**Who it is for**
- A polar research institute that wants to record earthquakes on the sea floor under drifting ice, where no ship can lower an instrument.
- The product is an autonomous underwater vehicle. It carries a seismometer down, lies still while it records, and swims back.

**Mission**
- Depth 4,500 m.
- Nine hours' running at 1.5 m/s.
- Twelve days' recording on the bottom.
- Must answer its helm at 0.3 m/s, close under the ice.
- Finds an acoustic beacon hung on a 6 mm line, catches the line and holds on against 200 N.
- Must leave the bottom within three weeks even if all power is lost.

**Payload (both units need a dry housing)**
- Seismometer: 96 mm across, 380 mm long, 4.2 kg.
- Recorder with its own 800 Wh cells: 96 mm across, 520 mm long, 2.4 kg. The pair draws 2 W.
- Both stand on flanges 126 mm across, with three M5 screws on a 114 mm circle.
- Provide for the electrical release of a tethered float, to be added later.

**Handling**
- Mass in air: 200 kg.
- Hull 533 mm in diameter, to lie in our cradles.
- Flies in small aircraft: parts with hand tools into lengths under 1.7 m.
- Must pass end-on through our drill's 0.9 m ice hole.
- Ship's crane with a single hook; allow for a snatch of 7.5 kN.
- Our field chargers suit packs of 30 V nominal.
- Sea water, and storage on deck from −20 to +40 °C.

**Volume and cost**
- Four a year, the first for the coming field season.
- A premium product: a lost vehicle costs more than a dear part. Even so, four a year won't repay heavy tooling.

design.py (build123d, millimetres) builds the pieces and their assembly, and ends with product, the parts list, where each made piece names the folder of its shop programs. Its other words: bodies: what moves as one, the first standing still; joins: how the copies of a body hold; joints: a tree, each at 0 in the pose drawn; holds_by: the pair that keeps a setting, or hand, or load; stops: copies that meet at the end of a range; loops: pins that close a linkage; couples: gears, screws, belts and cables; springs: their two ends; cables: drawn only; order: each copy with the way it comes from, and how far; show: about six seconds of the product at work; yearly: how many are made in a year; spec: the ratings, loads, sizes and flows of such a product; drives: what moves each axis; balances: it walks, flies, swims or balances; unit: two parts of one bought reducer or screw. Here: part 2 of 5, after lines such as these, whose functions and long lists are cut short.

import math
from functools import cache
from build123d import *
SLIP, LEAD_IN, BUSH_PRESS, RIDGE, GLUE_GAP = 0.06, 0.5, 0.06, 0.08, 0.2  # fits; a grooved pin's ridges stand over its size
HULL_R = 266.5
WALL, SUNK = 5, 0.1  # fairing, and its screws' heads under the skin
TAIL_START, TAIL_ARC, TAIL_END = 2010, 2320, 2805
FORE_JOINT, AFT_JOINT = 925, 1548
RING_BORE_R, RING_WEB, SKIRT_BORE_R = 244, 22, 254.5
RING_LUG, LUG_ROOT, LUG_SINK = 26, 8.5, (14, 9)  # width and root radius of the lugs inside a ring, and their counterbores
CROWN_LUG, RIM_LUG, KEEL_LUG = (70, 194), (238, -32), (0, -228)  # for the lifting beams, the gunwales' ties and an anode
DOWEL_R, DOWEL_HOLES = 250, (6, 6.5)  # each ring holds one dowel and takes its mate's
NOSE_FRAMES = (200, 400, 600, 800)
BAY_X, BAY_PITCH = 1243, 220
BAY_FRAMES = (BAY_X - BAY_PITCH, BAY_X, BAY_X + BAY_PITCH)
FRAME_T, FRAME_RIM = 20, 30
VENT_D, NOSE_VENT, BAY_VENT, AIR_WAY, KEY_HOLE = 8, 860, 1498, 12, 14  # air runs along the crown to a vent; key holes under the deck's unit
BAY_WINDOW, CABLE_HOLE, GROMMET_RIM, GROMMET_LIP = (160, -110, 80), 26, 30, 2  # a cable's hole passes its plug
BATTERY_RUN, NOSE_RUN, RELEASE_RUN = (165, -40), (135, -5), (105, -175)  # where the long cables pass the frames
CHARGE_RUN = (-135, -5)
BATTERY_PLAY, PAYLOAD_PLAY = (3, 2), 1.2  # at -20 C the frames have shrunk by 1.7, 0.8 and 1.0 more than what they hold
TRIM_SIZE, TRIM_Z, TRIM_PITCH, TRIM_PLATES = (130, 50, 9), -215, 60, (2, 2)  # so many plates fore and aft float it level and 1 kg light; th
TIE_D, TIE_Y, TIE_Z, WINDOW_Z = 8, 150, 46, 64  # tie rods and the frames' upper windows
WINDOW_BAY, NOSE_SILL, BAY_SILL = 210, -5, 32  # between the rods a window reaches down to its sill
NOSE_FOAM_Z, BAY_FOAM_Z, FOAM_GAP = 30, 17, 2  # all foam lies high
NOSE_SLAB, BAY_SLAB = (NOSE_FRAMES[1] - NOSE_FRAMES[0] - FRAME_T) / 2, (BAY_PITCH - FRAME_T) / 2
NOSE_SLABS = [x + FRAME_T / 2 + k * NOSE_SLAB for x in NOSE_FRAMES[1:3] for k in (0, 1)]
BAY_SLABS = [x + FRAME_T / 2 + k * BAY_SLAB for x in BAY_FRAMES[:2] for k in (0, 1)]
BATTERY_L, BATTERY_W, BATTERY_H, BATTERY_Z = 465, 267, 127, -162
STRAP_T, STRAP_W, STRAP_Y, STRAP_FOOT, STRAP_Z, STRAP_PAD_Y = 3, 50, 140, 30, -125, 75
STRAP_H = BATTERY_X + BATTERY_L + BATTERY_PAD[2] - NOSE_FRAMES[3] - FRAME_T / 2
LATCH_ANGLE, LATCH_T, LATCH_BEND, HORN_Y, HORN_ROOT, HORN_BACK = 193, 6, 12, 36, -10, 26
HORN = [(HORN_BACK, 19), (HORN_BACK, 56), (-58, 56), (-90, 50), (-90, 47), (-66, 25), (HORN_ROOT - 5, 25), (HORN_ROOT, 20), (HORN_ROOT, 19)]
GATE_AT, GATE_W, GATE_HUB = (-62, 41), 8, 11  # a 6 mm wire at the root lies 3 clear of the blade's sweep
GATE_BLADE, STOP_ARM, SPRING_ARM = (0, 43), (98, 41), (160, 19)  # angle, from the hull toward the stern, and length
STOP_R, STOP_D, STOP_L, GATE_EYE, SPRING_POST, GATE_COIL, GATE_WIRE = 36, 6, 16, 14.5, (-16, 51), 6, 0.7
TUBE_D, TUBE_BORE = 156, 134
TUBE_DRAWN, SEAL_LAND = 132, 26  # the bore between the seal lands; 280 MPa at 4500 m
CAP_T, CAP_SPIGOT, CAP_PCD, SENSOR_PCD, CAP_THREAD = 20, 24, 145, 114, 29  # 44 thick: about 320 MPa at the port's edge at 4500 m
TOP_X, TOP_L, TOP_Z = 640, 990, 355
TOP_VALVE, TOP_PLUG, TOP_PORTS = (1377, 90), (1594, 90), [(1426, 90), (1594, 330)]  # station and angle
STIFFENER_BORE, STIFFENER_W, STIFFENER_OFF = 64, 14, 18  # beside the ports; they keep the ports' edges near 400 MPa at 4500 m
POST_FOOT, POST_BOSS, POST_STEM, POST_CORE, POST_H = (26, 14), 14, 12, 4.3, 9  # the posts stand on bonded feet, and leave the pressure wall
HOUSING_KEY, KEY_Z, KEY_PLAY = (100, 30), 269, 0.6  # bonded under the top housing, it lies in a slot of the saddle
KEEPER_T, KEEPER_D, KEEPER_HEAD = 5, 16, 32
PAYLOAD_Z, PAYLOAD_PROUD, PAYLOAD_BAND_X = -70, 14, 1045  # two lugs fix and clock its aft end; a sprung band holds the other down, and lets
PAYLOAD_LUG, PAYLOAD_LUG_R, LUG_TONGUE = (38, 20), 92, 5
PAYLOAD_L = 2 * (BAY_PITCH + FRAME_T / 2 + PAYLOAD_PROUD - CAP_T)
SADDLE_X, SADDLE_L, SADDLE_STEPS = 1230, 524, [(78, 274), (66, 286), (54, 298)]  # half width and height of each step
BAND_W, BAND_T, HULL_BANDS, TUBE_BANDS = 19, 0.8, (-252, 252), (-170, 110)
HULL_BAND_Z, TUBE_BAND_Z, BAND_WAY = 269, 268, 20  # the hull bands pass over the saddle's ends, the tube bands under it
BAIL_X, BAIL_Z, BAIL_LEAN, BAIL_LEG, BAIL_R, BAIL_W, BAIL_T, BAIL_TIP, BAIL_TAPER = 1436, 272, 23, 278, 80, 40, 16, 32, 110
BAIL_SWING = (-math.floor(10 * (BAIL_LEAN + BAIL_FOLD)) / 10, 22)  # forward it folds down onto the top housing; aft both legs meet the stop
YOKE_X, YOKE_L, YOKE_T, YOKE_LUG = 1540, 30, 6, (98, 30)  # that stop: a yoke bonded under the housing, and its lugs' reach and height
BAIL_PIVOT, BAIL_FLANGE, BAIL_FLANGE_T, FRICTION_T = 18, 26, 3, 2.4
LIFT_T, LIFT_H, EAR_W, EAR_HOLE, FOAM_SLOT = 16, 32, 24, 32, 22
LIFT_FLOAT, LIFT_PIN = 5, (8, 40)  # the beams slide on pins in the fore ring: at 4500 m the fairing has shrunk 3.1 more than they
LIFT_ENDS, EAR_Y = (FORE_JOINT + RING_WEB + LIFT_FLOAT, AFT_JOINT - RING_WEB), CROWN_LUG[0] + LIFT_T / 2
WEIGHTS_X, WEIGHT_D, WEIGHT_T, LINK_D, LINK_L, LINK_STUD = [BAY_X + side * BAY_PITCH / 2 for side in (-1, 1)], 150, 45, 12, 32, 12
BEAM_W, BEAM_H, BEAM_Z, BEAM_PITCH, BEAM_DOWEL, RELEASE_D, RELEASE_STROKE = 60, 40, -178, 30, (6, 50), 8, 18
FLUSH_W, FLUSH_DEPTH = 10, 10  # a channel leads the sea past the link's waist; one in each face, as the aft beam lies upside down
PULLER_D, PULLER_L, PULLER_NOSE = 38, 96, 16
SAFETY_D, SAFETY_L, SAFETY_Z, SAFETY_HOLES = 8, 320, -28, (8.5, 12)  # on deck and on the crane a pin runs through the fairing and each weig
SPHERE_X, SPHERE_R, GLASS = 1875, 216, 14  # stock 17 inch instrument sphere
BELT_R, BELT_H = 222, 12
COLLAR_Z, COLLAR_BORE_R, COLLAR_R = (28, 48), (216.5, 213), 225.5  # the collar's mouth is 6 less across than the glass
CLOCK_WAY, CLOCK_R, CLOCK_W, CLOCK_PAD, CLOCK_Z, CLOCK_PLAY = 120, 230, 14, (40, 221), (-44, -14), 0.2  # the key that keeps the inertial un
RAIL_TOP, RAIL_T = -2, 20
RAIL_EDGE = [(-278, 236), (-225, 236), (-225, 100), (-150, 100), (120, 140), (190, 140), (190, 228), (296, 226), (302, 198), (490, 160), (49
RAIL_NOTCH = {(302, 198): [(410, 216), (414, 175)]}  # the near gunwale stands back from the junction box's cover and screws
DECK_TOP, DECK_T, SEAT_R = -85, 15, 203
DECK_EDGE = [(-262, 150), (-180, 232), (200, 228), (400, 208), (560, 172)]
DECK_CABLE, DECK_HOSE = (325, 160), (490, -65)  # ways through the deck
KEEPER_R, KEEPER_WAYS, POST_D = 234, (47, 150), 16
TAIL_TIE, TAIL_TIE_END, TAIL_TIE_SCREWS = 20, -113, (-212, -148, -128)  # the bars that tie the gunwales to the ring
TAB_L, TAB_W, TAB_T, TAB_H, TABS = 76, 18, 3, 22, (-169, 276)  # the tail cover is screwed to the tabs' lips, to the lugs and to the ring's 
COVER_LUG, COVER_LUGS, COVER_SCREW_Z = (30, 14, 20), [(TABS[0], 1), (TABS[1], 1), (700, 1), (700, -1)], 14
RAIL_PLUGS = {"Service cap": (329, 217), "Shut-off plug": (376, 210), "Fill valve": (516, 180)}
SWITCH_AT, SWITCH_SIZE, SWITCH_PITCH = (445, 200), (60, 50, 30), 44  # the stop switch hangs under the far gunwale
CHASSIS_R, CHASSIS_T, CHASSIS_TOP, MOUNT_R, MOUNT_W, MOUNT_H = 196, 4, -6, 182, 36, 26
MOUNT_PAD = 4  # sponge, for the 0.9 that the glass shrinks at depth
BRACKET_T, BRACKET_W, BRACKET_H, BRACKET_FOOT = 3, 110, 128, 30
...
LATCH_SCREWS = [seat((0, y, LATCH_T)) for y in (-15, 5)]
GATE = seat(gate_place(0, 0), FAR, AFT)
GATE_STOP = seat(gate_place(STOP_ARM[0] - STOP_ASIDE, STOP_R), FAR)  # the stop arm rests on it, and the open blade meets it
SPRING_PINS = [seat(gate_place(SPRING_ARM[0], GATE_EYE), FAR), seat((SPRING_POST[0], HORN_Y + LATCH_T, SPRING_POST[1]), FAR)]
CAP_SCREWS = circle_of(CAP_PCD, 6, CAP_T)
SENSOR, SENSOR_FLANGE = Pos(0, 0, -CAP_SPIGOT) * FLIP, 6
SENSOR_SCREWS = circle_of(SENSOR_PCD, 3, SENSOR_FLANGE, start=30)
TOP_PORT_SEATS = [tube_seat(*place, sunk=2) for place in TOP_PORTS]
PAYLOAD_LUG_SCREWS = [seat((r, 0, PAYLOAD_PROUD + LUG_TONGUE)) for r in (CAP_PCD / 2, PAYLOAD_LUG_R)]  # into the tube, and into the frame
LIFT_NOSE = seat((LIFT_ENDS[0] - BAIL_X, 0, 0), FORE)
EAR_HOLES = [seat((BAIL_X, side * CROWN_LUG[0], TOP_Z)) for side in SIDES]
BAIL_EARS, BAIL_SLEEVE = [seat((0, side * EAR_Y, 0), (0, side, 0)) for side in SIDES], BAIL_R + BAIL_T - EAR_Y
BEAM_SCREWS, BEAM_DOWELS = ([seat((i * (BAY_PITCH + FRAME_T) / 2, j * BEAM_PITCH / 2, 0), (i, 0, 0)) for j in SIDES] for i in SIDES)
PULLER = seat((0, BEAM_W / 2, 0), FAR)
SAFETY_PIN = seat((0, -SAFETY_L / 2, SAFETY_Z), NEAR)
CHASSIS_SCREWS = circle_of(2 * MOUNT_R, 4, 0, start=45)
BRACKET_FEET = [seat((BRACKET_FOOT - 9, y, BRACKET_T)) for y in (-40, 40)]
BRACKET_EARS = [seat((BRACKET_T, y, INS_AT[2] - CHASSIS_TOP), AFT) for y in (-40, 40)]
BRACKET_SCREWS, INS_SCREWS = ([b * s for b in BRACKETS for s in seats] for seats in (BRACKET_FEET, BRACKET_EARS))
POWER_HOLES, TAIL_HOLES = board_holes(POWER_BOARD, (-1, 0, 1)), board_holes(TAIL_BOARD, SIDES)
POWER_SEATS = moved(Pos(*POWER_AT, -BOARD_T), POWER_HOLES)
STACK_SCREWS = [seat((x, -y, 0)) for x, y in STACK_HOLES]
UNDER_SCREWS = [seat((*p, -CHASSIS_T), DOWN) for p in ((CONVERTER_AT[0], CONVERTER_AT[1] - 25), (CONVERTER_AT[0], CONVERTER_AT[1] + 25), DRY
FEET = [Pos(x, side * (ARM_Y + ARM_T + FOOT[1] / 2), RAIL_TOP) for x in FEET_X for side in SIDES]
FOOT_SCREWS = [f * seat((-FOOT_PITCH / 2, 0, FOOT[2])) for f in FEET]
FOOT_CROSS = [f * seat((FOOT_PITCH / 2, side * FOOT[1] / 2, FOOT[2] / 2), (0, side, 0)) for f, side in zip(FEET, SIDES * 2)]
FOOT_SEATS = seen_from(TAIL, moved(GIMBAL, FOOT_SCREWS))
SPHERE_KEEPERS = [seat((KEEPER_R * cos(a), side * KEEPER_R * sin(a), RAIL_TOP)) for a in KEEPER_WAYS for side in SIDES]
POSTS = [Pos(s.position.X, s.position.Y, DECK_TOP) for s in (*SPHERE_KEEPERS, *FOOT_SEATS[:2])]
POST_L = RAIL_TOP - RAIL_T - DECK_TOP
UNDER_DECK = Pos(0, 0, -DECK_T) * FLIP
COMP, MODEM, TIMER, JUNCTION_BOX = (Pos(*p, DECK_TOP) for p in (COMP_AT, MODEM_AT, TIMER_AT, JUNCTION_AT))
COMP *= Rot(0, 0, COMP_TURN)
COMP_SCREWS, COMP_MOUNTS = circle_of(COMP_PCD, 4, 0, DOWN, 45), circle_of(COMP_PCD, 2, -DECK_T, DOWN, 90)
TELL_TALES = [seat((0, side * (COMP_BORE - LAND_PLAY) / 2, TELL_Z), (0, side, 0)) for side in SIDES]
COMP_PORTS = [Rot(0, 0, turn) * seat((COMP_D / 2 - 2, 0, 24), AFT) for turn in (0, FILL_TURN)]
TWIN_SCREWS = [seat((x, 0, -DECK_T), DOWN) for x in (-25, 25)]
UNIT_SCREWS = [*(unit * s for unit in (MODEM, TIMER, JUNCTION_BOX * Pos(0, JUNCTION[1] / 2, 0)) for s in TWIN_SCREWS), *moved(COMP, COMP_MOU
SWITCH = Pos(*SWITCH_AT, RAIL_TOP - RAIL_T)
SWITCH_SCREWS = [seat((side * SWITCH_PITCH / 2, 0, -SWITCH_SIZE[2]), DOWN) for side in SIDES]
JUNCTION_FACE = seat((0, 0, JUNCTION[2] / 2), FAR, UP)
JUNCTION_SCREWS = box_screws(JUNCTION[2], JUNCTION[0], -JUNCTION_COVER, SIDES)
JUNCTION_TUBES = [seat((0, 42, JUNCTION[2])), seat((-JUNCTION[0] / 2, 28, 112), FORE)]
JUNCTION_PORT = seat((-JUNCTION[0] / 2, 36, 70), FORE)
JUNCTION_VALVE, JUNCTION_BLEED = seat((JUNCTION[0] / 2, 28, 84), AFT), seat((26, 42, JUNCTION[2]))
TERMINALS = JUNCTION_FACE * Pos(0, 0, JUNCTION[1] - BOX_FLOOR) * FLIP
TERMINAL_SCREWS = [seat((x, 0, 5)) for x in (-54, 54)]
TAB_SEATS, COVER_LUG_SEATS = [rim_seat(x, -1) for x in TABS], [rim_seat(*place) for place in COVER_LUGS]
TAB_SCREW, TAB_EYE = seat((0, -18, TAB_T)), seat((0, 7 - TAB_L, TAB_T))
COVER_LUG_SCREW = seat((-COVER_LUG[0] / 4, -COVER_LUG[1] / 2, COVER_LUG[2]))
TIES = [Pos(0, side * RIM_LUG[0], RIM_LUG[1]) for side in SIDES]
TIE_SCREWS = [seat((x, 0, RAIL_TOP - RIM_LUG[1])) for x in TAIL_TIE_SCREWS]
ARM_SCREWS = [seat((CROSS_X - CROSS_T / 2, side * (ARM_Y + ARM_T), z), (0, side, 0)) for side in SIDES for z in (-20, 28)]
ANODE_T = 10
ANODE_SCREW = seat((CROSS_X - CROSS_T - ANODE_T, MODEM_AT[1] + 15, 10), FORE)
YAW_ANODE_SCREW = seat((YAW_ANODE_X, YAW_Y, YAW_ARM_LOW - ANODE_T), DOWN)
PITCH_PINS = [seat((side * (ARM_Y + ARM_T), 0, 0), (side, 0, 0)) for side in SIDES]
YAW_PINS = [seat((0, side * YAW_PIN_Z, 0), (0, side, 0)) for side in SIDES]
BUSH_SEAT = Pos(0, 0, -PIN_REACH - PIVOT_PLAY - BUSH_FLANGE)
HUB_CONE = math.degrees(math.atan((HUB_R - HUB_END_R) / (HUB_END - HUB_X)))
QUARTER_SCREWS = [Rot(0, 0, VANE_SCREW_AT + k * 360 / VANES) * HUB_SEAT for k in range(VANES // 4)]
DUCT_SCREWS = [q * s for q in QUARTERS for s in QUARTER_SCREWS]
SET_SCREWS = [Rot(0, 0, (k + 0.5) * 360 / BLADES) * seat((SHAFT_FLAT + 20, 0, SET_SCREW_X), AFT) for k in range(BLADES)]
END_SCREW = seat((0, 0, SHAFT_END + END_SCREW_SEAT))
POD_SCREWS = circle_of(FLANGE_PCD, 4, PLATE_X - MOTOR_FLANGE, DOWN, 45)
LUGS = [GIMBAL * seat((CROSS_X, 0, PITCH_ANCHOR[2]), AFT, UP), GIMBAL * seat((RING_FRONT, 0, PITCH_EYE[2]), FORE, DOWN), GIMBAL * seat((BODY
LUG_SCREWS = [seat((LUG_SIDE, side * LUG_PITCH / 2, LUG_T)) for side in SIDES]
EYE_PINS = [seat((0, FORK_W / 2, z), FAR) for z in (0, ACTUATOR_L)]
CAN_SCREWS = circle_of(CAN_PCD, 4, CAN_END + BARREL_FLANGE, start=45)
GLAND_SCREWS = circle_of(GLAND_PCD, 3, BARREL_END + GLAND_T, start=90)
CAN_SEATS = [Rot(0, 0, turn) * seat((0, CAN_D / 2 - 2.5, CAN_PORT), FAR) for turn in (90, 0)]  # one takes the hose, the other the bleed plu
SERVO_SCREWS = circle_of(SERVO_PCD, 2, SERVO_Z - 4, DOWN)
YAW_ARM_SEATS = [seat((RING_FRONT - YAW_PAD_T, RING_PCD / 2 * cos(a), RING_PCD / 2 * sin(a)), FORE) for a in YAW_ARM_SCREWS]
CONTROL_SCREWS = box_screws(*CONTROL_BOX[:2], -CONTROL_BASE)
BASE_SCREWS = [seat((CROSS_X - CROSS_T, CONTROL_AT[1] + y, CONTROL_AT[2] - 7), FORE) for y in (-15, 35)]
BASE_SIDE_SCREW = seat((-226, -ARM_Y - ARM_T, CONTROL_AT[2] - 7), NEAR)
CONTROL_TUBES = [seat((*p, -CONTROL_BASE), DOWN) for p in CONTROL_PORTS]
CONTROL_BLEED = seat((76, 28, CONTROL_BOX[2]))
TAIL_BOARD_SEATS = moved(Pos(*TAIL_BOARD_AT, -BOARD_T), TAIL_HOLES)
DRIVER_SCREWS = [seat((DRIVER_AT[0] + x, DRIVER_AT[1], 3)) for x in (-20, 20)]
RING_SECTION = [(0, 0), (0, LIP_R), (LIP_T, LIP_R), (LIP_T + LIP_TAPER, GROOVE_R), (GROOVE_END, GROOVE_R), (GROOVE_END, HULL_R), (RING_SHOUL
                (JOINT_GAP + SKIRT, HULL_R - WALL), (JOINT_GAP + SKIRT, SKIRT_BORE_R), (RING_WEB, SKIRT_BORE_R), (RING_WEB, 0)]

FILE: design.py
@cache
def make_section_ring():
    screws = [*CROWN_SCREWS, *RIM_SCREWS, KEEL_SCREW]
    with BuildPart() as ring:
        revolve(profile(*RING_SECTION, plane=Plane.XY), Axis.X)
        with BuildSketch(Plane.YZ) as window:
            Circle(RING_BORE_R)
            for _, y, z in (s.position for s in screws):
                with PolarLocations(math.hypot(y, z) + RING_LUG, 1, math.degrees(math.atan2(z, y))):
                    SlotCenterToCenter(2 * RING_LUG, RING_LUG, mode=Mode.SUBTRACT)
            offset(amount=-LUG_ROOT)
            offset(amount=LUG_ROOT)  # rounds the lugs' roots
        extrude(amount=RING_WEB, mode=Mode.SUBTRACT)
        clear(screws, 8, RING_WEB)
        bore(screws, LUG_SINK[0], 0, start=-LUG_SINK[1])
        bore(moved(Pos(-FORE_JOINT, 0, 0), ring_screws(FORE_JOINT, 1)), 5, WALL + 10)
        for place, d in zip(DOWELS, DOWEL_HOLES):
            bore([place], d, 10.5)
    return ring.part


def air_way_z(x):
    return round(hull_at(x - FRAME_T / 2)[0]) - WALL - 2


def frame(x, windows):
    """A transverse frame that follows the inside of the fairing, with a notch for air at its crown."""
    with BuildPart() as part:
        revolve(hull_section(WALL, x - FRAME_T / 2, x + FRAME_T / 2, x), Axis.X)
        extrude(windows, FRAME_T, both=True, mode=Mode.SUBTRACT)
        with BuildSketch(Plane.YZ):
            with Locations((0, air_way_z(x) + FRAME_T)):
                SlotCenterToCenter(2 * FRAME_T, AIR_WAY, rotation=90)
        extrude(amount=FRAME_T, both=True, mode=Mode.SUBTRACT)
        tap(moved(Pos(-x, 0, 0), frame_screws(x)), 5, 17, start=WALL)
        if x > NOSE_FRAMES[0]:
            clear([seat((FRAME_T / 2, side * TIE_Y, TIE_Z), AFT) for side in SIDES], TIE_D, FRAME_T)
    return part.part


def frame_windows(x, circles=(), battery=False, sill=NOSE_SILL):
    """The lightening window over the tie rods, round openings (y, z, diameter), the nose cable's hole and the battery's way."""
    with BuildSketch(Plane.YZ) as sketch:
        Circle(round(hull_at(x)[0]) - WALL - FRAME_RIM)
        with Locations((0, WINDOW_Z)):
            Rectangle(2 * HULL_R, 2 * HULL_R, align=(Align.CENTER, Align.MAX), mode=Mode.SUBTRACT)
            Rectangle(WINDOW_BAY, WINDOW_Z - sill, align=(Align.CENTER, Align.MAX))
        fillet(sketch.vertices(), 12)
        for y, z, d in [*circles, (*NOSE_RUN, CABLE_HOLE)]:
            with Locations((y, z)):
                Circle(d / 2)
        if battery:
            with Locations((0, BATTERY_Z)):
                RectangleRounded(BATTERY_W + BATTERY_PLAY[0], BATTERY_H + BATTERY_PLAY[1], 7, align=(Align.CENTER, Align.MIN))
    return sketch.sketch


def make_array_frame():
    x = NOSE_FRAMES[0]
    with BuildSketch(Plane.YZ) as windows:
        Circle(25)
        with PolarLocations(92, 4):
            Circle(18)
    with BuildPart() as part:
        add(frame(x, windows.sketch))
        clear(moved(Pos(-x, 0, 0) * ARRAY, ARRAY_SCREWS), 6, FRAME_T)
    return part.part


def make_sounder_frame():
    x = NOSE_FRAMES[1]
    with BuildPart() as part:
        add(frame(x, frame_windows(x, [(side * 80, -95, 80) for side in SIDES])))
        countersink(moved(Pos(-x, 0, 0) * SOUNDER, SOUNDER_SCREWS), 5, FRAME_T)
    return part.part


def make_battery_frame():
    return frame(NOSE_FRAMES[2], frame_windows(NOSE_FRAMES[2], [(0, -200, 40)], battery=True))


def make_latch_frame():
    x = NOSE_FRAMES[3]
    with BuildPart() as part:
        add(frame(x, frame_windows(x, [(0, -208, 50)], battery=True)))
        bore(moved(Pos(-x, 0, 0) * STRAP, STRAP_SCREWS), 6, STRAP_T + FRAME_T + 1)
        tap(moved(Pos(-x, 0, 0) * LATCH, LATCH_SCREWS), 6, 21, start=LATCH_T + WALL)
    return part.part


@cache
def make_bay_frame():
    ways = [(0, PAYLOAD_Z + PAYLOAD_PLAY / 2, TUBE_D + PAYLOAD_PLAY), *((side * BAY_WINDOW[0], *BAY_WINDOW[1:]) for side in SIDES), *((*run, CABLE_HOLE) for run in (*BATTERY_RUNS, CHARGE_RUN, RELEASE_RUN))]
    with BuildPart() as part:
        add(frame(BAY_X, frame_windows(BAY_X, ways, sill=BAY_SILL)))
        bore([seat((FRAME_T / 2, side * PAYLOAD_LUG_R, PAYLOAD_Z), AFT) for side in SIDES], 6, FRAME_T + 1)
        bore(moved(Pos(-BAY_FRAMES[2], 0, 0) * TRIMS[1], TRIM_SCREWS), 6, TRIM_SIZE[2] + FRAME_T + 1)
        clear(moved(Pos(-BAY_PITCH / 2, 0, BEAM_Z), BEAM_DOWELS), 6, FRAME_T)
    return part.part


@cache
def foam_slab(x, length, floor=NOSE_FOAM_Z):
    with BuildPart() as part:
        revolve(hull_section(WALL + FOAM_GAP, x, x + length, x), Axis.X, 180)
        split(bisect_by=Plane.XY.offset(floor))
        bore([seat((0, side * TIE_Y, TIE_Z), FORE) for side in SIDES], CLEARANCE[TIE_D], length + 1)
    return part.part


def make_nose_foam_a():
    return foam_slab(NOSE_SLABS[0], NOSE_SLAB)


def make_nose_foam_b():
    return foam_slab(NOSE_SLABS[1], NOSE_SLAB)


def make_nose_foam_c():
    return foam_slab(NOSE_SLABS[2], NOSE_SLAB)


def make_nose_foam_d():
    return foam_slab(NOSE_SLABS[3], NOSE_SLAB)


@cache
def make_bay_foam():
    with BuildPart() as foam:
        add(foam_slab(BAY_SLABS[0], BAY_SLAB, BAY_FOAM_Z))
        with BuildSketch(Plane.YZ):
            with Locations(*((side * CROWN_LUG[0], CROWN_LUG[1] - LIFT_H / 2 + 6 + HULL_R / 2) for side in SIDES)):
                SlotCenterToCenter(HULL_R, FOAM_SLOT, rotation=90)
        extrude(amount=BAY_SLAB, mode=Mode.SUBTRACT)
    return foam.part


def bent_strip(points, thickness, radius, plane):
    """The section of a strip bent along a line through its middle."""
    with BuildSketch(plane) as sketch:
        with BuildLine():
            FilletPolyline(*points, radius=radius + thickness / 2)
        trace(line_width=thickness)
    return sketch.sketch


STRAP_LINE = [(-STRAP_Y - STRAP_FOOT, STRAP_T / 2), (-STRAP_Y, STRAP_T / 2), (-STRAP_Y, STRAP_H + STRAP_T / 2), (STRAP_Y, STRAP_H + STRAP_T / 2), (STRAP_Y, STRAP_T / 2), (STRAP_Y + STRAP_FOOT, STRAP_T / 2)]


def make_battery_strap():
    with BuildPart() as strap:
        extrude(bent_strip(STRAP_LINE, STRAP_T, STRAP_T + 1, Plane.XZ), STRAP_W / 2, both=True)
        clear(STRAP_SCREWS, 6, STRAP_T)
    return strap.part


# ================================================================ wire latch
HORN_LINE = [(-26, LATCH_T / 2), (HORN_Y + LATCH_T / 2, LATCH_T / 2), (HORN_Y + LATCH_T / 2, HORN[0][1])]


def make_latch_horn():
    with BuildPart() as horn:
        extrude(bent_strip(HORN_LINE, LATCH_T, LATCH_BEND, Plane.YZ.offset(HORN_ROOT)), HORN_BACK - HORN_ROOT, dir=AFT)
        extrude(profile(*HORN, plane=Plane.XZ.offset(-HORN_Y)), LATCH_T, dir=FAR)
        clear(LATCH_SCREWS, 6, LATCH_T)
        bore([GATE], 5, LATCH_T + 1)
        bore([GATE_STOP], STOP_D, LATCH_T + 1)
        bore(SPRING_PINS[1:], 3, LATCH_T + 1)
    return horn.part


def make_latch_gate():
    with BuildPart() as gate:
        with BuildSketch():
            Circle(GATE_HUB / 2)
            for angle, length in (GATE_BLADE, STOP_ARM, SPRING_ARM):
                with PolarLocations((length - GATE_W / 2) / 2, 1, 90 - angle):
                    SlotCenterToCenter(length - GATE_W / 2, GATE_W)
            offset(amount=3.5)
            offset(amount=-3.5)  # rounds the inside corners
        extrude(amount=EYE_W)
        bore([seat((0, 0, EYE_W))], EYE_PIN, EYE_W + 1)
        bore(seen_from(GATE, SPRING_PINS[:1]), 3, 0, start=-EYE_W - 1)
    return gate.part


# ================================================================ pressure housings
def pressure_tube(length):
    r, inner, drawn = TUBE_D / 2, TUBE_BORE / 2, TUBE_DRAWN / 2
    with BuildPart() as tube:
        revolve(profile((inner, 0, 1), (r, 0, LEAD_IN), (r, length, LEAD_IN), (inner, length, 1), (inner, length - SEAL_LAND), (drawn, length - SEAL_LAND), (drawn, SEAL_LAND), (inner, SEAL_LAND)))
        tap([*moved(FLIP, CAP_SCREWS), *moved(Pos(0, 0, length), CAP_SCREWS)], 5, 12, start=CAP_T)
    return tube.part


def make_top_tube():
    with BuildPart() as tube:
        add(pressure_tube(TOP_L))
        port([*TOP_PORT_SEATS, tube_seat(*TOP_VALVE, sunk=2), tube_seat(*TOP_PLUG, sunk=2)], 14)
    return tube.part


def make_payload_tube():
    return pressure_tube(PAYLOAD_L)


@cache
def make_end_cap():
    spigot = (TUBE_BORE - SLIP) / 2
    with BuildPart() as cap:
        revolve(profile((0, -CAP_SPIGOT), (spigot, -CAP_SPIGOT, 1), (spigot, 0), (TUBE_D / 2, 0, LEAD_IN), (TUBE_D / 2, CAP_T, 1), (0, CAP_T)))
        gland(TUBE_BORE, -CAP_SPIGOT / 2, cord=3)
        bore([seat((0, 0, CAP_T))], PORT, CAP_THREAD)
        bore([seat((0, 0, CAP_T))], PORT - PITCH[PORT], CAP_T + CAP_SPIGOT + 1)
        clear(CAP_SCREWS, 5, CAP_T)
        tap(moved(SENSOR, SENSOR_SCREWS), 5, 12, start=SENSOR_FLANGE)
    return cap.part


@cache
def make_payload_lug():
    """Its foot stands on the frame, and its tongue lies under one of the cap's screws."""
    (length, width), end = PAYLOAD_LUG, PAYLOAD_LUG_R + PAYLOAD_LUG[1] / 2
    with BuildPart() as lug:
        extrude(slab(length, width, 3, at=(end - length / 2, 0)), PAYLOAD_PROUD + LUG_TONGUE)
        extrude(slab(TUBE_D + 4, 2 * width), PAYLOAD_PROUD, mode=Mode.SUBTRACT)
        clear(PAYLOAD_LUG_SCREWS[:1], 5, LUG_TONGUE)
        clear(PAYLOAD_LUG_SCREWS[1:], 6, PAYLOAD_PROUD + LUG_TONGUE)
    return lug.part


def glue_face(axis_z):
    """Hollows a piece to the top housing, whose axis runs along x at this height."""
    with Locations((0, 0, axis_z)):
        Cylinder(TUBE_D / 2 + GLUE_GAP, TOP_L, rotation=(0, 90, 0), mode=Mode.SUBTRACT)


@cache
def make_post_foot():
    d, height = POST_FOOT
    with BuildPart() as foot:
        revolve(profile((POST_CORE / 2, -2), (d / 2, -2), (d / 2, 3), (POST_BOSS / 2, 6), (POST_BOSS / 2, height), (POST_CORE / 2, height, LEAD_IN)))
        glue_face(-TUBE_D / 2)
    return foot.part


def make_housing_key():
    with BuildPart() as key:
        with BuildSketch(Plane.XY.offset(KEY_Z)):
            SlotOverall(*HOUSING_KEY)
        extrude(amount=HOUSING_KEY[1])
        chamfer(key.edges().group_by(Axis.Z)[0], 1)
        glue_face(TOP_Z)
    return key.part


def make_port_stiffener():
    return ring(STIFFENER_BORE, TUBE_DRAWN - 2 * GLUE_GAP, -STIFFENER_W / 2, STIFFENER_W / 2, 1)


def make_saddle():
    with BuildPart() as saddle:
        with BuildSketch(Plane.YZ):
            for half, top in SADDLE_STEPS:
                Rectangle(2 * half, top, align=(Align.CENTER, Align.MIN))
            Circle(HULL_R, mode=Mode.SUBTRACT)
            with Locations((0, TOP_Z)):
                Circle(TUBE_D / 2, mode=Mode.SUBTRACT)
        extrude(amount=SADDLE_L / 2, both=True)
        for x in HULL_BANDS:
            extrude(slab(BAND_WAY, 2 * TUBE_D, z=HULL_BAND_Z, at=(x, 0)), TUBE_D, mode=Mode.SUBTRACT)
        for x in TUBE_BANDS:
            extrude(slab(BAND_WAY, 2 * TUBE_D, z=TUBE_BAND_Z, at=(x, 0)), -TUBE_D, mode=Mode.SUBTRACT)
        bore(moved(Pos(-SADDLE_X, 0, 0), EAR_HOLES), EAR_HOLE, TOP_Z)
        with BuildSketch():
            SlotOverall(*(size + KEY_PLAY for size in HOUSING_KEY))
        extrude(amount=TOP_Z, mode=Mode.SUBTRACT)
    return saddle.part


# ================================================================ lifting gear
def hoop_section(r, thickness, leg, end):
    """A U about the x axis with its legs `leg` long, which run on by `end` past z = 0."""
    with BuildSketch(Plane.YZ) as sketch:
        for radius, mode in ((r + thickness, Mode.ADD), (r, Mode.SUBTRACT)):
            with BuildLine():
                Polyline((radius, leg), (radius, -end), (-radius, -end), (-radius, leg))
                ThreePointArc((-radius, leg), (0, leg + radius), (radius, leg))
            make_face(mode=mode)
    return sketch.sketch


def bail_side():
    top = BAIL_LEG + BAIL_R + BAIL_T + 2
    with BuildSketch(Plane.XZ) as side:
        Polygon((BAIL_TIP / 2, 0), (BAIL_W / 2, BAIL_TAPER), (BAIL_W / 2, top), (-BAIL_W / 2, top), (-BAIL_W / 2, BAIL_TAPER), (-BAIL_TIP / 2, 0), align=None)
        Circle(BAIL_TIP / 2)
    return side.sketch


def make_bail():
    """140 MPa at the crown under the crane's snatch, and 42 under the dry weight."""
    with BuildPart() as bail:
        extrude(hoop_section(BAIL_R, BAIL_T, BAIL_LEG, BAIL_TIP / 2), BAIL_W / 2, both=True)
        extrude(bail_side(), 2 * BAIL_R, both=True, mode=Mode.INTERSECT)
        bore(BAIL_EARS, BAIL_PIVOT, 0, start=-BAIL_SLEEVE - 1)
    return bail.part


def make_bail_stop():
    """Its origin is the bail's pivot; each lug has a face that lies flat on the leg."""
    (reach, height), axis = YOKE_LUG, TOP_Z - BAIL_Z
    with BuildPart() as yoke:
        with BuildSketch(Plane.YZ.offset(YOKE_X - BAIL_X)):
            with Locations((0, axis)):
                Circle(TUBE_D / 2 + YOKE_T)
                Rectangle(2 * reach, 2 * reach, align=(Align.CENTER, Align.MIN), mode=Mode.SUBTRACT)
                RectangleRounded(2 * reach, height, 2, align=(Align.CENTER, Align.MAX))
        extrude(amount=YOKE_L)
        glue_face(axis)
        split(bisect_by=Plane(Rot(0, BAIL_LEAN + BAIL_SWING[1], 0) * seat((BAIL_W / 2, 0, 0), AFT)))
    return yoke.part


@cache
def make_bail_sleeve():
    """Screwed hard against the ear; the bail turns on it."""
    r, top = (BAIL_PIVOT - 0.1) / 2, BAIL_SLEEVE + BAIL_FLANGE_T
    with BuildPart() as sleeve:
        revolve(profile((0, 0), (r, 0, 0.3), (r, BAIL_SLEEVE), (BAIL_FLANGE / 2, BAIL_SLEEVE), (BAIL_FLANGE / 2, top, LEAD_IN), (0, top)))
        bore([seat((0, 0, top))], 10.5, top + 1)
    return sleeve.part


@cache
def make_lifting_beam():
    """It is screwed to the aft ring and slides in the fore one, and its ear stands up through fairing and saddle."""
    (fore, aft), pivot = (x - BAIL_X for x in LIFT_ENDS), BAIL_Z - CROWN_LUG[1]
    with BuildPart() as beam:
        with BuildSketch(Plane.XZ) as side:
            with Locations(((fore + aft) / 2, 0)):
                Rectangle(aft - fore, LIFT_H)
            with Locations((0, pivot / 2)):
                SlotCenterToCenter(pivot, EAR_W, rotation=90)
            fillet([v for v in side.vertices() if abs(v.X) < EAR_W and abs(v.Y) < LIFT_H], 6)
        extrude(amount=LIFT_T / 2, both=True)
        bore([seat((0, LIFT_T / 2, pivot), FAR)], 10, LIFT_T + 1)
        bore([LIFT_NOSE], LIFT_PIN[0], LIFT_PIN[1] / 2)
        tap([seat((aft, 0, 0), AFT)], 8, 15)
    return beam.part


# ================================================================ drop weights
@cache
def make_release_beam():
    with BuildPart() as beam:
        Box(BAY_PITCH - FRAME_T, BEAM_W, BEAM_H)
        with BuildSketch(Plane.YZ):
            with GridLocations(0, BEAM_H - FLUSH_DEPTH, 1, 2):
                Rectangle(FLUSH_W, FLUSH_DEPTH)
        extrude(amount=BAY_PITCH / 2, both=True, mode=Mode.SUBTRACT)
        bore([seat((0, 0, BEAM_H / 2))], LINK_D + 0.5, BEAM_H + 1)
        bore([PULLER], RELEASE_D, BEAM_W + 1)
        bore([PULLER], 16, PULLER_NOSE + 1.5 * PITCH[16])
        bore([PULLER], 16 - PITCH[16], PULLER_NOSE + 3.5 * PITCH[16])
        tap(BEAM_SCREWS, 6, 15, start=FRAME_T)
        bore(BEAM_DOWELS, BEAM_DOWEL[0], (BEAM_DOWEL[1] + FRAME_T + 1) / 2)
    return beam.part


@cache
def make_drop_weight():
    with BuildPart() as weight:
        revolve(annulus(0, WEIGHT_D, -WEIGHT_T, 0, 2))
        tap([Pos()], 8, LINK_STUD + 2)
        bore([SAFETY_PIN], SAFETY_HOLES[1], SAFETY_L)
    return weight.part

# ================================================================ tail bay
def gunwale(side):
    """The rail inside the tail shell's rim, with a round opening for the sphere's belt and ears for the frame's feet."""
    edge = RAIL_EDGE if side > 0 else [point for corner in RAIL_EDGE for point in RAIL_NOTCH.get(corner, [corner])]
    with BuildSketch(Plane.XY.offset(RAIL_TOP)) as plan:
        add(profile(*((x, side * y) for x, y in [*edge, (RAIL_EDGE[-1][0], 2 * HULL_R), (RAIL_EDGE[0][0], 2 * HULL_R)]), plane=Plane.XY))
        Circle(BELT_R + 1, mode=Mode.SUBTRACT)
        fillet([v for v in plan.vertices() if abs(v.Y) < HULL_R], 7)
        with PolarLocations(CLOCK_R / 2, 1, CLOCK_WAY):
            SlotCenterToCenter(CLOCK_R, CLOCK_W + CLOCK_PLAY, mode=Mode.SUBTRACT)
    with BuildPart() as rail:
        extrude(plan.sketch, RAIL_T, dir=DOWN)
        revolve(hull_section(WALL, AFT_JOINT, TAIL_END, SPHERE_X).rotate(Axis.X, 90), Axis.X, mode=Mode.INTERSECT)
        tap(moved(Pos(-SPHERE_X, 0, 0), rail_screws(side)), 5, 17, start=WALL)
        clear(SPHERE_KEEPERS, 6, RAIL_T)
        clear(FOOT_SEATS[:2], 6, FOOT[2] + RAIL_T)
        bore(FOOT_SEATS[2:], 6, FOOT[2] + RAIL_T + 1)
        clear([tie * s for tie in TIES for s in TIE_SCREWS], 6, RAIL_T)
        bore([s * COVER_LUG_SCREW for s in COVER_LUG_SEATS], 5, COVER_LUG[2] + RAIL_T + 1)
        if side > 0:
            bore([seat((*p, RAIL_TOP)) for p in RAIL_PLUGS.values()], PORT, RAIL_T + 1)
            bore(moved(SWITCH, SWITCH_SCREWS), 5, SWITCH_SIZE[2] + RAIL_T + 1)
        else:
            bore([s * TAB_SCREW for s in TAB_SEATS], 5, TAB_T + RAIL_T + 1)
    return rail.part


def make_near_gunwale():
    return gunwale(-1)


def make_far_gunwale():
    return gunwale(1)


@cache
def make_gunwale_tie():
    fore = AFT_JOINT + RING_WEB - SPHERE_X
    with BuildPart() as tie:
        extrude(Plane.YZ.offset(fore) * slab(TAIL_TIE, TAIL_TIE), TAIL_TIE_END - fore)
        tap([seat((fore, 0, 0), FORE)], 8, 15)
        bore(TIE_SCREWS, 6, RAIL_T + TAIL_TIE + 1)
    return tie.part


def make_sphere_collar():
    """The buoyant sphere rises into its cone."""
    with BuildPart() as collar:
        revolve(profile(*zip(COLLAR_BORE_R, COLLAR_Z), *((COLLAR_R, z) for z in reversed(COLLAR_Z))))
    return collar.part


@cache
def make_sphere_keeper():
    height = COLLAR_Z[1] - RAIL_TOP
    top = height + KEEPER_T
    with BuildPart() as keeper:
        revolve(profile((0, 0), (KEEPER_D / 2, 0, LEAD_IN), (KEEPER_D / 2, height), (KEEPER_HEAD / 2, height, LEAD_IN), (KEEPER_HEAD / 2, top, 1.5), (0, top)))
        clear([seat((0, 0, top))], 6, top)
    return keeper.part


def make_sphere_key():
    width, back = CLOCK_PAD
    with BuildPart() as key:
        with BuildSketch(Plane.XY.offset(CLOCK_Z[0])):
            Rectangle(back, width, align=(Align.MIN, Align.CENTER))
            with Locations((CLOCK_R / 2 + CLOCK_W / 2, 0)):
                SlotCenterToCenter(CLOCK_R - CLOCK_W, CLOCK_W)
        extrude(amount=CLOCK_Z[1] - CLOCK_Z[0])
        Sphere(SPHERE_R + GLUE_GAP, rotation=(0, 0, 180), mode=Mode.SUBTRACT)
    return key.part


def make_deck():
    with BuildPart() as deck:
        extrude(rounded([*((x, -y) for x, y in DECK_EDGE), *reversed(DECK_EDGE)], 20, Plane.XY.offset(DECK_TOP)), DECK_T, dir=DOWN)
        bore([seat((0, 0, DECK_TOP))], 2 * SEAT_R, DECK_T + 1)
        bore([seat((*DECK_CABLE, DECK_TOP))], CABLE_HOLE, DECK_T + 1)
        bore([seat((*DECK_HOSE, DECK_TOP))], 50, DECK_T + 1)
        clear([p * UNDER_DECK for p in POSTS], 6, DECK_T)
        clear(UNIT_SCREWS, 5, DECK_T)
        bore(moved(COMP, COMP_SCREWS), 12, 0, start=-DECK_T - 1)
    return deck.part


@cache
def make_deck_post():
    with BuildPart() as post:
        revolve(annulus(0, POST_D, 0, POST_L, LEAD_IN))
        tap([FLIP, Pos(0, 0, POST_L)], 6, 17)
    return post.part


TAB_LINE = [(-TAB_L, TAB_T / 2), (-TAB_T / 2, TAB_T / 2), (-TAB_T / 2, TAB_H)]


@cache
def make_cover_tab():
    with BuildPart() as tab:
        extrude(bent_strip(TAB_LINE, TAB_T, TAB_T + 1, Plane.YZ), TAB_W / 2, both=True)
        clear([TAB_SCREW, TAB_EYE], 5, TAB_T)
        bore([seat((0, 0, COVER_SCREW_Z), FAR)], 5, TAB_T + 1)
    return tab.part


@cache
def make_cover_lug():
    length, width, height = COVER_LUG
    with BuildPart() as lug:
        extrude(slab(length, width, 3, at=(0, -width / 2)), height)
        clear([COVER_LUG_SCREW], 5, height)
        bore([seat((length / 4, 0, COVER_SCREW_Z), FAR)], 5, width + 1)
    return lug.part


def under_glass(inset):
    """The room of a chassis mount, as far as `inset` from the glass."""
    with BuildPart() as room:
        extrude(rounded([(MOUNT_R - 12, -MOUNT_W / 2), (SPHERE_R, -MOUNT_W / 2), (SPHERE_R, MOUNT_W / 2), (MOUNT_R - 12, MOUNT_W / 2)], 4), MOUNT_H, dir=DOWN)
        with Locations((0, 0, CHASSIS_T - CHASSIS_TOP)):
            Sphere(SPHERE_R - GLASS - inset, rotation=(0, 0, 180), mode=Mode.INTERSECT)
    return room.part


@cache
def make_chassis_mount():
    with BuildPart() as mount:
        add(under_glass(MOUNT_PAD))
        bore([seat((MOUNT_R, 0, 0))], 3.3, 16)
    return mount.part


def make_chassis():
    with BuildPart() as chassis:
        with BuildSketch():
            Circle(CHASSIS_R)
            with Locations((0, 135), (0, -68)):
                SlotOverall(150, 26, mode=Mode.SUBTRACT)
            with GridLocations(290, 130, 2, 2):
                Circle(16, mode=Mode.SUBTRACT)
        extrude(amount=-CHASSIS_T)
        clear([*CHASSIS_SCREWS, *UNDER_SCREWS], 4, CHASSIS_T)
        clear(STACK_SCREWS, 3, CHASSIS_T)
        bore(BRACKET_SCREWS, 4, BRACKET_T + CHASSIS_T + 1)
        bore(POWER_SEATS, 3, CHASSIS_T + 1)
    return chassis.part


BRACKET_LINE = [(BRACKET_FOOT, BRACKET_T / 2), (BRACKET_T / 2, BRACKET_T / 2), (BRACKET_T / 2, BRACKET_H)]


@cache
def make_ins_bracket():
    with BuildPart() as bracket:
        extrude(bent_strip(BRACKET_LINE, BRACKET_T, BRACKET_T + 1, Plane.XZ), BRACKET_W / 2, both=True)
        clear([*BRACKET_FEET, *BRACKET_EARS], 4, BRACKET_T)
    return bracket.part


def bare_board(size, holes, pegs=()):
    with BuildPart() as board:
        extrude(slab(*size, BOARD_CORNER), BOARD_T)
        bore(holes, 3.2, BOARD_T + 1)
        if pegs:
            bore([seat((*at, BOARD_T)) for at in pegs], FUSE_PEG, BOARD_T + 1)
    return board.part


def make_power_board():
    return bare_board(POWER_BOARD, POWER_HOLES, LARGE_FUSES.values())


def make_tail_board():
    return bare_board(TAIL_BOARD, TAIL_HOLES)


def make_compensator_base():
    r, inner, recess, floor = COMP_D / 2, COMP_BORE / 2, COMP_RECESS / 2, COMP_BASE - COMP_PILOT - BEAD_H
    with BuildPart() as base:
        revolve(profile((0, 0), (r, 0, 1), (r, COMP_BASE, LEAD_IN), (recess, COMP_BASE, LEAD_IN), (recess, floor), (inner, floor, LEAD_IN), (inner, COMP_FLOOR), (0, COMP_FLOOR)))
        clear(COMP_SCREWS, 5, COMP_BASE)
        tap(COMP_MOUNTS, 5, 10.5, start=DECK_T)
        port(COMP_PORTS, 16)
    return base.part


def make_compensator_can():
    r, inner, pilot, roof = COMP_D / 2, COMP_BORE / 2, COMP_RECESS / 2 - 0.1, COMP_CAN - COMP_ROOF
    with BuildPart() as can:
        revolve(profile((inner, -COMP_PILOT, LEAD_IN), (pilot, -COMP_PILOT, LEAD_IN), (pilot, 0), (r, 0, LEAD_IN), (r, COMP_CAN, 2), (0, COMP_CAN), (0, roof + COIL_RECESS), (COIL_SEAT / 2, roof + COIL_RECESS),
                        (COIL_SEAT / 2, roof, LEAD_IN), (inner, roof)))
        tap(COMP_SCREWS, 5, 21)
        with BuildSketch(Plane.XZ):
            with Locations((0, PISTON_Z + TELL_Z - COMP_BASE)):
                SlotCenterToCenter(2 * TELL_TRAVEL, TELL_SLOT, rotation=90)
        extrude(amount=r, both=True, mode=Mode.SUBTRACT)
        bore([seat((0, r, roof - 8), FAR)], 6, 16)  # lets the air out
    return can.part


def make_compensator_piston():
    r, land = PISTON_D / 2, (COMP_BORE - LAND_PLAY) / 2
    with BuildPart() as piston:
        revolve(profile((0, 0), (r, 0, 2), (r, PISTON_L - PISTON_LAND), (land, PISTON_L - PISTON_LAND, LEAD_IN), (land, PISTON_L, LEAD_IN), (COIL_SEAT / 2, PISTON_L, 1), (COIL_SEAT / 2, PISTON_T), (0, PISTON_T)))
        bore(TELL_TALES, 5, land - COIL_SEAT / 2 + 1)
    return piston.part


def make_junction_box():
    width, depth, height = JUNCTION
    with BuildPart() as box:
        extrude(Plane(JUNCTION_FACE) * slab(height, width, 3), depth)
        extrude(Plane(JUNCTION_FACE) * slab(height - 2 * BOX_WALL, width - 2 * BOX_WALL, BOX_CORNER + 0.5), depth - BOX_FLOOR, mode=Mode.SUBTRACT)
        extrude(box_seal_groove(height, width, Plane(JUNCTION_FACE)), 0.75 * BOX_CORD, mode=Mode.SUBTRACT)
        tap(moved(JUNCTION_FACE, JUNCTION_SCREWS), 4, 13, start=JUNCTION_COVER)
        tap(moved(Pos(0, depth / 2, 0), TWIN_SCREWS), 5, 10.5, start=DECK_T)
        bore([*JUNCTION_TUBES, JUNCTION_PORT, JUNCTION_VALVE], PORT, BOX_WALL + 1)
        bore([JUNCTION_BLEED], BLEED, BOX_WALL + 1)
        bore(moved(TERMINALS, TERMINAL_SCREWS), 2.4, 13)
    return box.part


def make_junction_cover():
    with BuildPart() as cover:
        extrude(slab(JUNCTION[2], JUNCTION[0], 3), -JUNCTION_COVER)
        clear(JUNCTION_SCREWS, 4, JUNCTION_COVER)
    return cover.part


def make_controller_base():
    length, width, _ = CONTROL_BOX
    front, near = CROSS_X - CONTROL_AT[0], -ARM_Y - CONTROL_AT[1]
    with BuildPart() as base:
        extrude(rounded([(front, near), (length / 2, near), (length / 2, width / 2), (front, width / 2)], 3), CONTROL_BASE, dir=DOWN)
        extrude(box_seal_groove(length, width, Plane.XY), -0.75 * BOX_CORD, mode=Mode.SUBTRACT)
        clear(CONTROL_SCREWS, 4, CONTROL_BASE)
        bore(CONTROL_TUBES, PORT, CONTROL_BASE + 1)
        tap(TAIL_BOARD_SEATS, 3, 7)
        tap(DRIVER_SCREWS, 3, 6, start=3)
        tap(seen_from(Pos(*CONTROL_AT), BASE_SCREWS), 5, 10, start=CROSS_T)
        tap(seen_from(Pos(*CONTROL_AT), [BASE_SIDE_SCREW]), 5, 10, start=ARM_T)
    return base.part


def make_controller_cover():
    length, width, height = CONTROL_BOX
    with BuildPart() as cover:
        extrude(slab(length, width, 3), height)
        chamfer(cover.edges().group_by(Axis.Z)[-1], CONTROL_EDGE)
        extrude(slab(length - 2 * BOX_WALL, width - 2 * BOX_WALL, BOX_CORNER + 0.5), height - CONTROL_ROOF, mode=Mode.SUBTRACT)
        tap(CONTROL_SCREWS, 4, 14.5, start=CONTROL_BASE)
        bore([CONTROL_BLEED], BLEED, CONTROL_ROOF + 1)
    return cover.part


# ================================================================ steering gear
@cache
def make_frame_arm():
    (x0, z0, r0), (x1, z1, r1) = ARM_WINDOW
    across = Pos(0, ARM_Y + ARM_T / 2, 0)
    with BuildPart() as arm:
        with BuildSketch(Plane.XZ) as side:
            with BuildLine():
                Polyline((0, ARM_TIP), (ARM_FRONT, ARM_TOP), (ARM_FRONT, ARM_LOW), (0, -ARM_TIP))
                ThreePointArc((0, -ARM_TIP), (ARM_TIP, 0), (0, ARM_TIP))
            make_face()
            fillet(side.vertices().group_by(Axis.X)[0], 5)
            with BuildLine():
                top, bottom = Line((x0, z0 + r0), (x1, z1 + r1)), Line((x1, z1 - r1), (x0, z0 - r0))
                ThreePointArc(top @ 1, (x1 + r1, z1), bottom @ 0)
                ThreePointArc(bottom @ 1, (x0 - r0, z0), top @ 0)
            make_face(mode=Mode.SUBTRACT)
        extrude(amount=ARM_T / 2, both=True)
        bore([seat((0, ARM_T / 2, 0), FAR)], PIN_THREAD, ARM_T + 1)
        clear([*moved(across, [*ARM_SCREWS[:2], BASE_SIDE_SCREW])], 5, ARM_T)
        bore(moved(across, FOOT_CROSS[::2]), 6, FOOT[1] + ARM_T + 1)
    return arm.part


def make_cross_plate():
    face = Plane.YZ.offset(CROSS_X)
    with BuildPart() as plate:
        extrude(rounded([(-ARM_Y, ARM_TOP - 5), (-ARM_Y, ARM_LOW), (-CROSS_FOOT, CROSS_LOW), (CROSS_FOOT, CROSS_LOW), (ARM_Y, ARM_LOW), (ARM_Y, ARM_TOP - 5)], 3, face), CROSS_T, dir=FORE)
        tap(ARM_SCREWS, 5, 14.5, start=ARM_T)
        clear(BASE_SCREWS, 5, CROSS_T)
        bore([ANODE_SCREW], 5, ANODE_T + CROSS_T + 1)
        bore(seen_from(GIMBAL, moved(LUGS[0], LUG_SCREWS)), 4, LUG_T + CROSS_T + 1)
    return plate.part


@cache
def make_frame_foot():
    with BuildPart() as foot:
        extrude(slab(*FOOT[:2], 3), FOOT[2])
        clear(seen_from(FEET[0], FOOT_SCREWS[:1]), 6, FOOT[2])
        clear(seen_from(FEET[0], FOOT_CROSS[:1]), 6, FOOT[1])
    return foot.part


def bush_seats(pins, depth):
    bore([p * BUSH_SEAT for p in pins], PIN_HEAD, 0, start=-8)
    bore([p * BUSH_SEAT for p in pins], BUSH_D, depth)


def make_gimbal_ring():
    lip = RING_FRONT + RING_LIP
    with BuildPart() as ring:
        with BuildSketch(Plane.XZ):
            with BuildLine():
                barrel = ThreePointArc((RING_R - 6, RING_FRONT), (RING_R, -15), (RING_R - 2.5, RING_AFT))
                Polyline(barrel @ 1, (RING_BORE + RING_FLARE, RING_AFT), (RING_BORE, RING_AFT - RING_FLARE_L), (RING_BORE, lip), (RING_LIP_R, lip), (RING_LIP_R, RING_FRONT + 1), (RING_LIP_R + 1, RING_FRONT), barrel @ 0)
            make_face()
        revolve()
        bush_seats(PITCH_PINS, 11)
        bore(YAW_PINS, PIN_HEAD + 1, 0, start=-5)
        bore(YAW_PINS, PIN_THREAD, 9)
        tap(seen_from(POD, moved(LUGS[1], LUG_SCREWS)), 4, 9.5, start=LUG_T)
        tap(seen_from(ALONG, YAW_ARM_SEATS), 5, 9.5, start=YAW_PAD_T)
    return ring.part


def make_inner_body():
    mouth, waist, throat = FLANGE_D / 2 + 1, 22, POD_D / 2
    on_ball = [(math.sqrt(BODY_R**2 - z**2), z) for z in (BODY_FRONT, 0, waist)]
    with BuildPart() as body:
        with BuildSketch(Plane.XZ):
            with BuildLine():
                ThreePointArc(*on_ball)
                Polyline(on_ball[2], (HUB_R, HUB_X - 0.5), (HUB_R - HUB_WALL, HUB_X - 0.5), (HUB_R - HUB_WALL, HUB_X), (HUB_END_R - HUB_WALL, HUB_END), (throat, HUB_END),
                         (throat, POD_SEAT + 1), (throat + 1, POD_SEAT), (mouth, POD_SEAT), (mouth, BODY_FRONT + 1), (mouth + 1, BODY_FRONT), on_ball[0])
            make_face()
        revolve()
        bush_seats(YAW_PINS, 11)
        tap(POD_SCREWS, 4, 14.5, start=POD_SEAT - PLATE_X + MOTOR_FLANGE)
        tap(DUCT_SCREWS, 5, 14, start=HUB_WALL * cos(HUB_CONE))
        tap(seen_from(POD, moved(LUGS[2], LUG_SCREWS)), 4, 10, start=LUG_T)
    return body.part


@cache
def make_pivot_pin():
    journal, tip = (PIN_D - SLIP) / 2, -PIN_REACH - PIN_L
    with BuildPart() as pin:
        revolve(profile((0, tip), (journal, tip, LEAD_IN), (journal, -PIN_REACH), (PIN_THREAD / 2, -PIN_REACH, 0.7), (PIN_THREAD / 2, -2), (5.2, -2), (5.2, 0), (PIN_HEAD / 2, 0), (PIN_HEAD / 2, PIN_HEAD_T, LEAD_IN), (0, PIN_HEAD_T)))
        extrude(hexagon(PIN_KEY, PIN_HEAD_T), -PIN_SOCKET, mode=Mode.SUBTRACT)
        bore([seat((0, 0, PIN_HEAD_T))], PIN_KEY, PIN_SOCKET + 1)
    return pin.part


@cache
def make_actuator_lug():
    width, middle = LUG_FRONT - LUG_BACK, (LUG_FRONT + LUG_BACK) / 2
    with BuildPart() as lug:
        extrude(slab(width, LUG_L, 4, at=(middle, 0)), LUG_T)
        extrude(slab(2 * CHEEK_R, FORK_W, 2), LUG_H + 7)
        extrude(slab(2 * CHEEK_R, FORK_GAP, z=LUG_T), LUG_H, mode=Mode.SUBTRACT)
        clear(LUG_SCREWS, 4, LUG_T)
        bore([seat((0, FORK_W / 2, LUG_H), FAR)], EYE_PIN, FORK_W + 1)
    return lug.part


def make_yaw_arm():
    pad, pin, cheek = RING_FRONT - YAW_PAD_T, YAW_ANCHOR[0], FORK_W / 2
    back, tip, mouth = pin - YAW_COLUMN[0], pin - YAW_COLUMN[1], pin + CHEEK_R
    with BuildPart() as arm:
        with BuildSketch(Plane.XZ.offset(-YAW_Y)) as side:
            Polygon((RING_FRONT, YAW_ARM_PAD), (RING_FRONT, YAW_ARM_TOP), (back, YAW_ARM_TOP), (back, -cheek), (mouth, -cheek), (mouth, cheek), (tip, cheek), (tip, YAW_ARM_LOW), (pad, YAW_ARM_LOW), (pad, YAW_ARM_PAD), align=None)
            fillet([v for v in side.vertices() if v.X < back + 1 or abs(v.X - pad) + abs(v.Y - YAW_ARM_LOW) < 1], 4.5)
            with Locations((back, 0)):
                SlotOverall(4 * YAW_COLUMN[0], FORK_GAP, align=(Align.MIN, Align.CENTER), mode=Mode.SUBTRACT)
        extrude(amount=YAW_ARM_W / 2, both=True)
        clear(YAW_ARM_SEATS, 5, YAW_PAD_T)
        bore([seat((pin, YAW_Y, cheek))], EYE_PIN, FORK_W + 1)
        bore([YAW_ANODE_SCREW], 5, ANODE_T + YAW_ARM_TOP - YAW_ARM_LOW + 1)
    return arm.part


@cache
def make_actuator_can():
    r, inner, tongue = CAN_D / 2, CAN_BORE / 2, TONGUE_D / 2
    with BuildPart() as can:
        revolve(profile((0, -tongue), (tongue, -tongue, 2), (tongue, CAN_Z), (r, CAN_Z, 1), (r, CAN_END, LEAD_IN), (inner, CAN_END, 1), (inner, CAN_FLOOR), (0, CAN_FLOOR)))
        for side in SIDES:
            extrude(slab(CAN_D, tongue, z=CAN_Z, at=(0, side * (EYE_W + tongue) / 2)), -CAN_Z - tongue, mode=Mode.SUBTRACT)
        bore(EYE_PINS[:1], EYE_BUSH, FORK_W)
        tap(CAN_SCREWS, 3, 9, start=BARREL_FLANGE)
        port(CAN_SEATS, 8)
    return can.part


@cache
def make_actuator_barrel():
    spigot, flange, stop = (CAN_BORE - SLIP) / 2, CAN_END + BARREL_FLANGE, NUT_Z + NUT_L + STROKE_OUT
    guide = SEAL_Z - GUIDE_L
    with BuildPart() as barrel:
        revolve(profile((NUT_BORE / 2, SERVO_Z, LEAD_IN), (spigot, SERVO_Z, LEAD_IN), (spigot, CAN_END), (CAN_D / 2, CAN_END), (CAN_D / 2, flange, LEAD_IN), (BARREL_D / 2, flange), (BARREL_D / 2, BARREL_END, 1),
                        (ROD_SEAL_D / 2, BARREL_END, LEAD_IN), (ROD_SEAL_D / 2, SEAL_Z), (GUIDE_D / 2, SEAL_Z, LEAD_IN), (GUIDE_D / 2, guide), (ROD_D / 2 + 0.5, guide), (ROD_D / 2 + 0.5, stop), (NUT_BORE / 2, stop)))
        with BuildSketch(Plane.XY.offset(SERVO_Z)):
            with Locations((0, OIL_WAY_R / 2)):
                SlotCenterToCenter(OIL_WAY_R, OIL_WAY, rotation=90)
        extrude(amount=OIL_WAY_L, mode=Mode.SUBTRACT)
        gland(CAN_BORE, (SERVO_Z + CAN_END) / 2, cord=1.5)
        clear(CAN_SCREWS, 3, BARREL_FLANGE)
        tap(SERVO_SCREWS, 3, 7, start=4)
        tap(GLAND_SCREWS, 3, 6.5, start=GLAND_T)
    return barrel.part


@cache
def make_rod_gland():
    with BuildPart() as plate:
        revolve(annulus(ROD_D + 1, BARREL_D, BARREL_END, BARREL_END + GLAND_T))
        countersink(GLAND_SCREWS, 3, GLAND_T)
    return plate.part


@cache
def make_actuator_rod():
    start = NUT_Z + NUT_L
    with BuildPart() as rod:
        revolve(annulus(0, ROD_D - SLIP, start, ROD_END, LEAD_IN))
        bore([seat((0, 0, start), DOWN)], 10 - PITCH[10], LEAD_END + STROKE_IN + 3 - start)
        bore([seat((0, 0, start), DOWN)], 10, 10)
        bore([seat((0, ROD_D / 2, start + 14), FAR)], ROD_VENT, ROD_D / 2)
        tap([seat((0, 0, ROD_END))], 6, 12)
    return rod.part


def foil(plane, chord, thickness, camber=0.0):
    """A foil section with its nose toward -x and a blunt tail."""
    stations = [(0.03, 0.48), (0.12, 0.83), (0.3, 1), (0.55, 0.83), (0.8, 0.48), (1, 1 / thickness)]
    sides = [[((s - 0.5) * chord, side * t * thickness / 2 + 4 * camber * chord * s * (1 - s)) for s, t in stations] for side in SIDES]
    with BuildSketch(plane) as sketch:
        with BuildLine():
            Spline(*reversed(sides[0]), (-chord / 2, 0), *sides[1])
            Line(sides[1][-1], sides[0][-1])
        make_face()
    return sketch.sketch


@cache
def make_duct_quarter():
    with BuildPart() as vane:
        loft([foil(Plane((r, 0, z), (0, sin(skew), cos(skew)), AFT), chord, thickness) for r, z, chord, thickness, skew in VANE_ROWS])
        revolve(profile((0, HUB_X - 20), (HUB_R - HUB_WALL / 2, HUB_X - 20), (HUB_R - HUB_WALL / 2, HUB_X), (HUB_END_R - HUB_WALL / 2, HUB_END), (0, HUB_END), plane=Plane.YZ), mode=Mode.SUBTRACT)
    with BuildPart() as duct:
        with BuildSketch(Plane.XZ.rotated((0, 0, -FINGER_LAP))):
            with BuildLine():
                Spline(*reversed(DUCT_IN), DUCT_NOSE, *DUCT_OUT)
                Line(DUCT_OUT[-1], DUCT_IN[-1])
            make_face()
        revolve(revolution_arc=90 + 2 * FINGER_LAP)
        for k, (z0, z1) in enumerate(zip(FINGERS, FINGERS[1:])):
            gap = annulus(2 * HUB_R, 2 * HULL_R, z0 - GLUE_GAP / 2, z1 + GLUE_GAP / 2)
            revolve(gap.rotate(Axis.Z, 90 - FINGER_LAP if k % 2 else -2 * FINGER_LAP), revolution_arc=3 * FINGER_LAP, mode=Mode.SUBTRACT)
        revolve(profile((HUB_R - HUB_WALL, HUB_X), (HUB_R, HUB_X), (HUB_END_R, HUB_END), (HUB_END_R - HUB_WALL, HUB_END)), revolution_arc=90)
        with PolarLocations(0, VANES // 4, VANE_AT, 90):
            add(vane.part)
        countersink(QUARTER_SCREWS, 5, HUB_WALL)
    return duct.part


def make_propeller():
    angles = [min(math.degrees(math.atan(PROP_PITCH / (2 * math.pi * r))), 62) for r, _, _ in BLADE_ROWS]
    with BuildPart() as blade:
        loft([foil(Plane((r, 0, BLADE_X), (0, cos(a), sin(a)), AFT), chord, thickness, -0.02) for (r, chord, thickness), a in zip(BLADE_ROWS, angles)])
    with BuildPart() as propeller:
        revolve(profile((0, SHAFT_SHOULDER), (16, SHAFT_SHOULDER), (16, 146), (35, 146), (SPINNER_R - 5, SPINNER_X), (SPINNER_R, SPINNER_X), (SPINNER_TIP, SPINNER_END), (0, SPINNER_END)))
        with PolarLocations(0, BLADES):
            add(blade.part)
        bore([seat((0, 0, SHAFT_SHOULDER), DOWN)], SLEEVE_D + 2 * GLUE_GAP, SHAFT_END + 1 - SHAFT_SHOULDER)
        clear([END_SCREW], 6, END_SCREW_SEAT)
        bore([END_SCREW], 13, 0, start=-20)
        bore(SET_SCREWS, CLEARANCE[5], 20, start=-15)
    return propeller.part


def make_propeller_sleeve():
    with BuildPart() as sleeve:
        revolve(profile((SHAFT_D / 2, SHAFT_SHOULDER, LEAD_IN), (SLEEVE_D / 2, SHAFT_SHOULDER), (SLEEVE_D / 2, SHAFT_END + 1, LEAD_IN), (SHAFT_D / 2, SHAFT_END + 1)))
        bore(SET_SCREWS, 5, 20)
    return sleeve.part
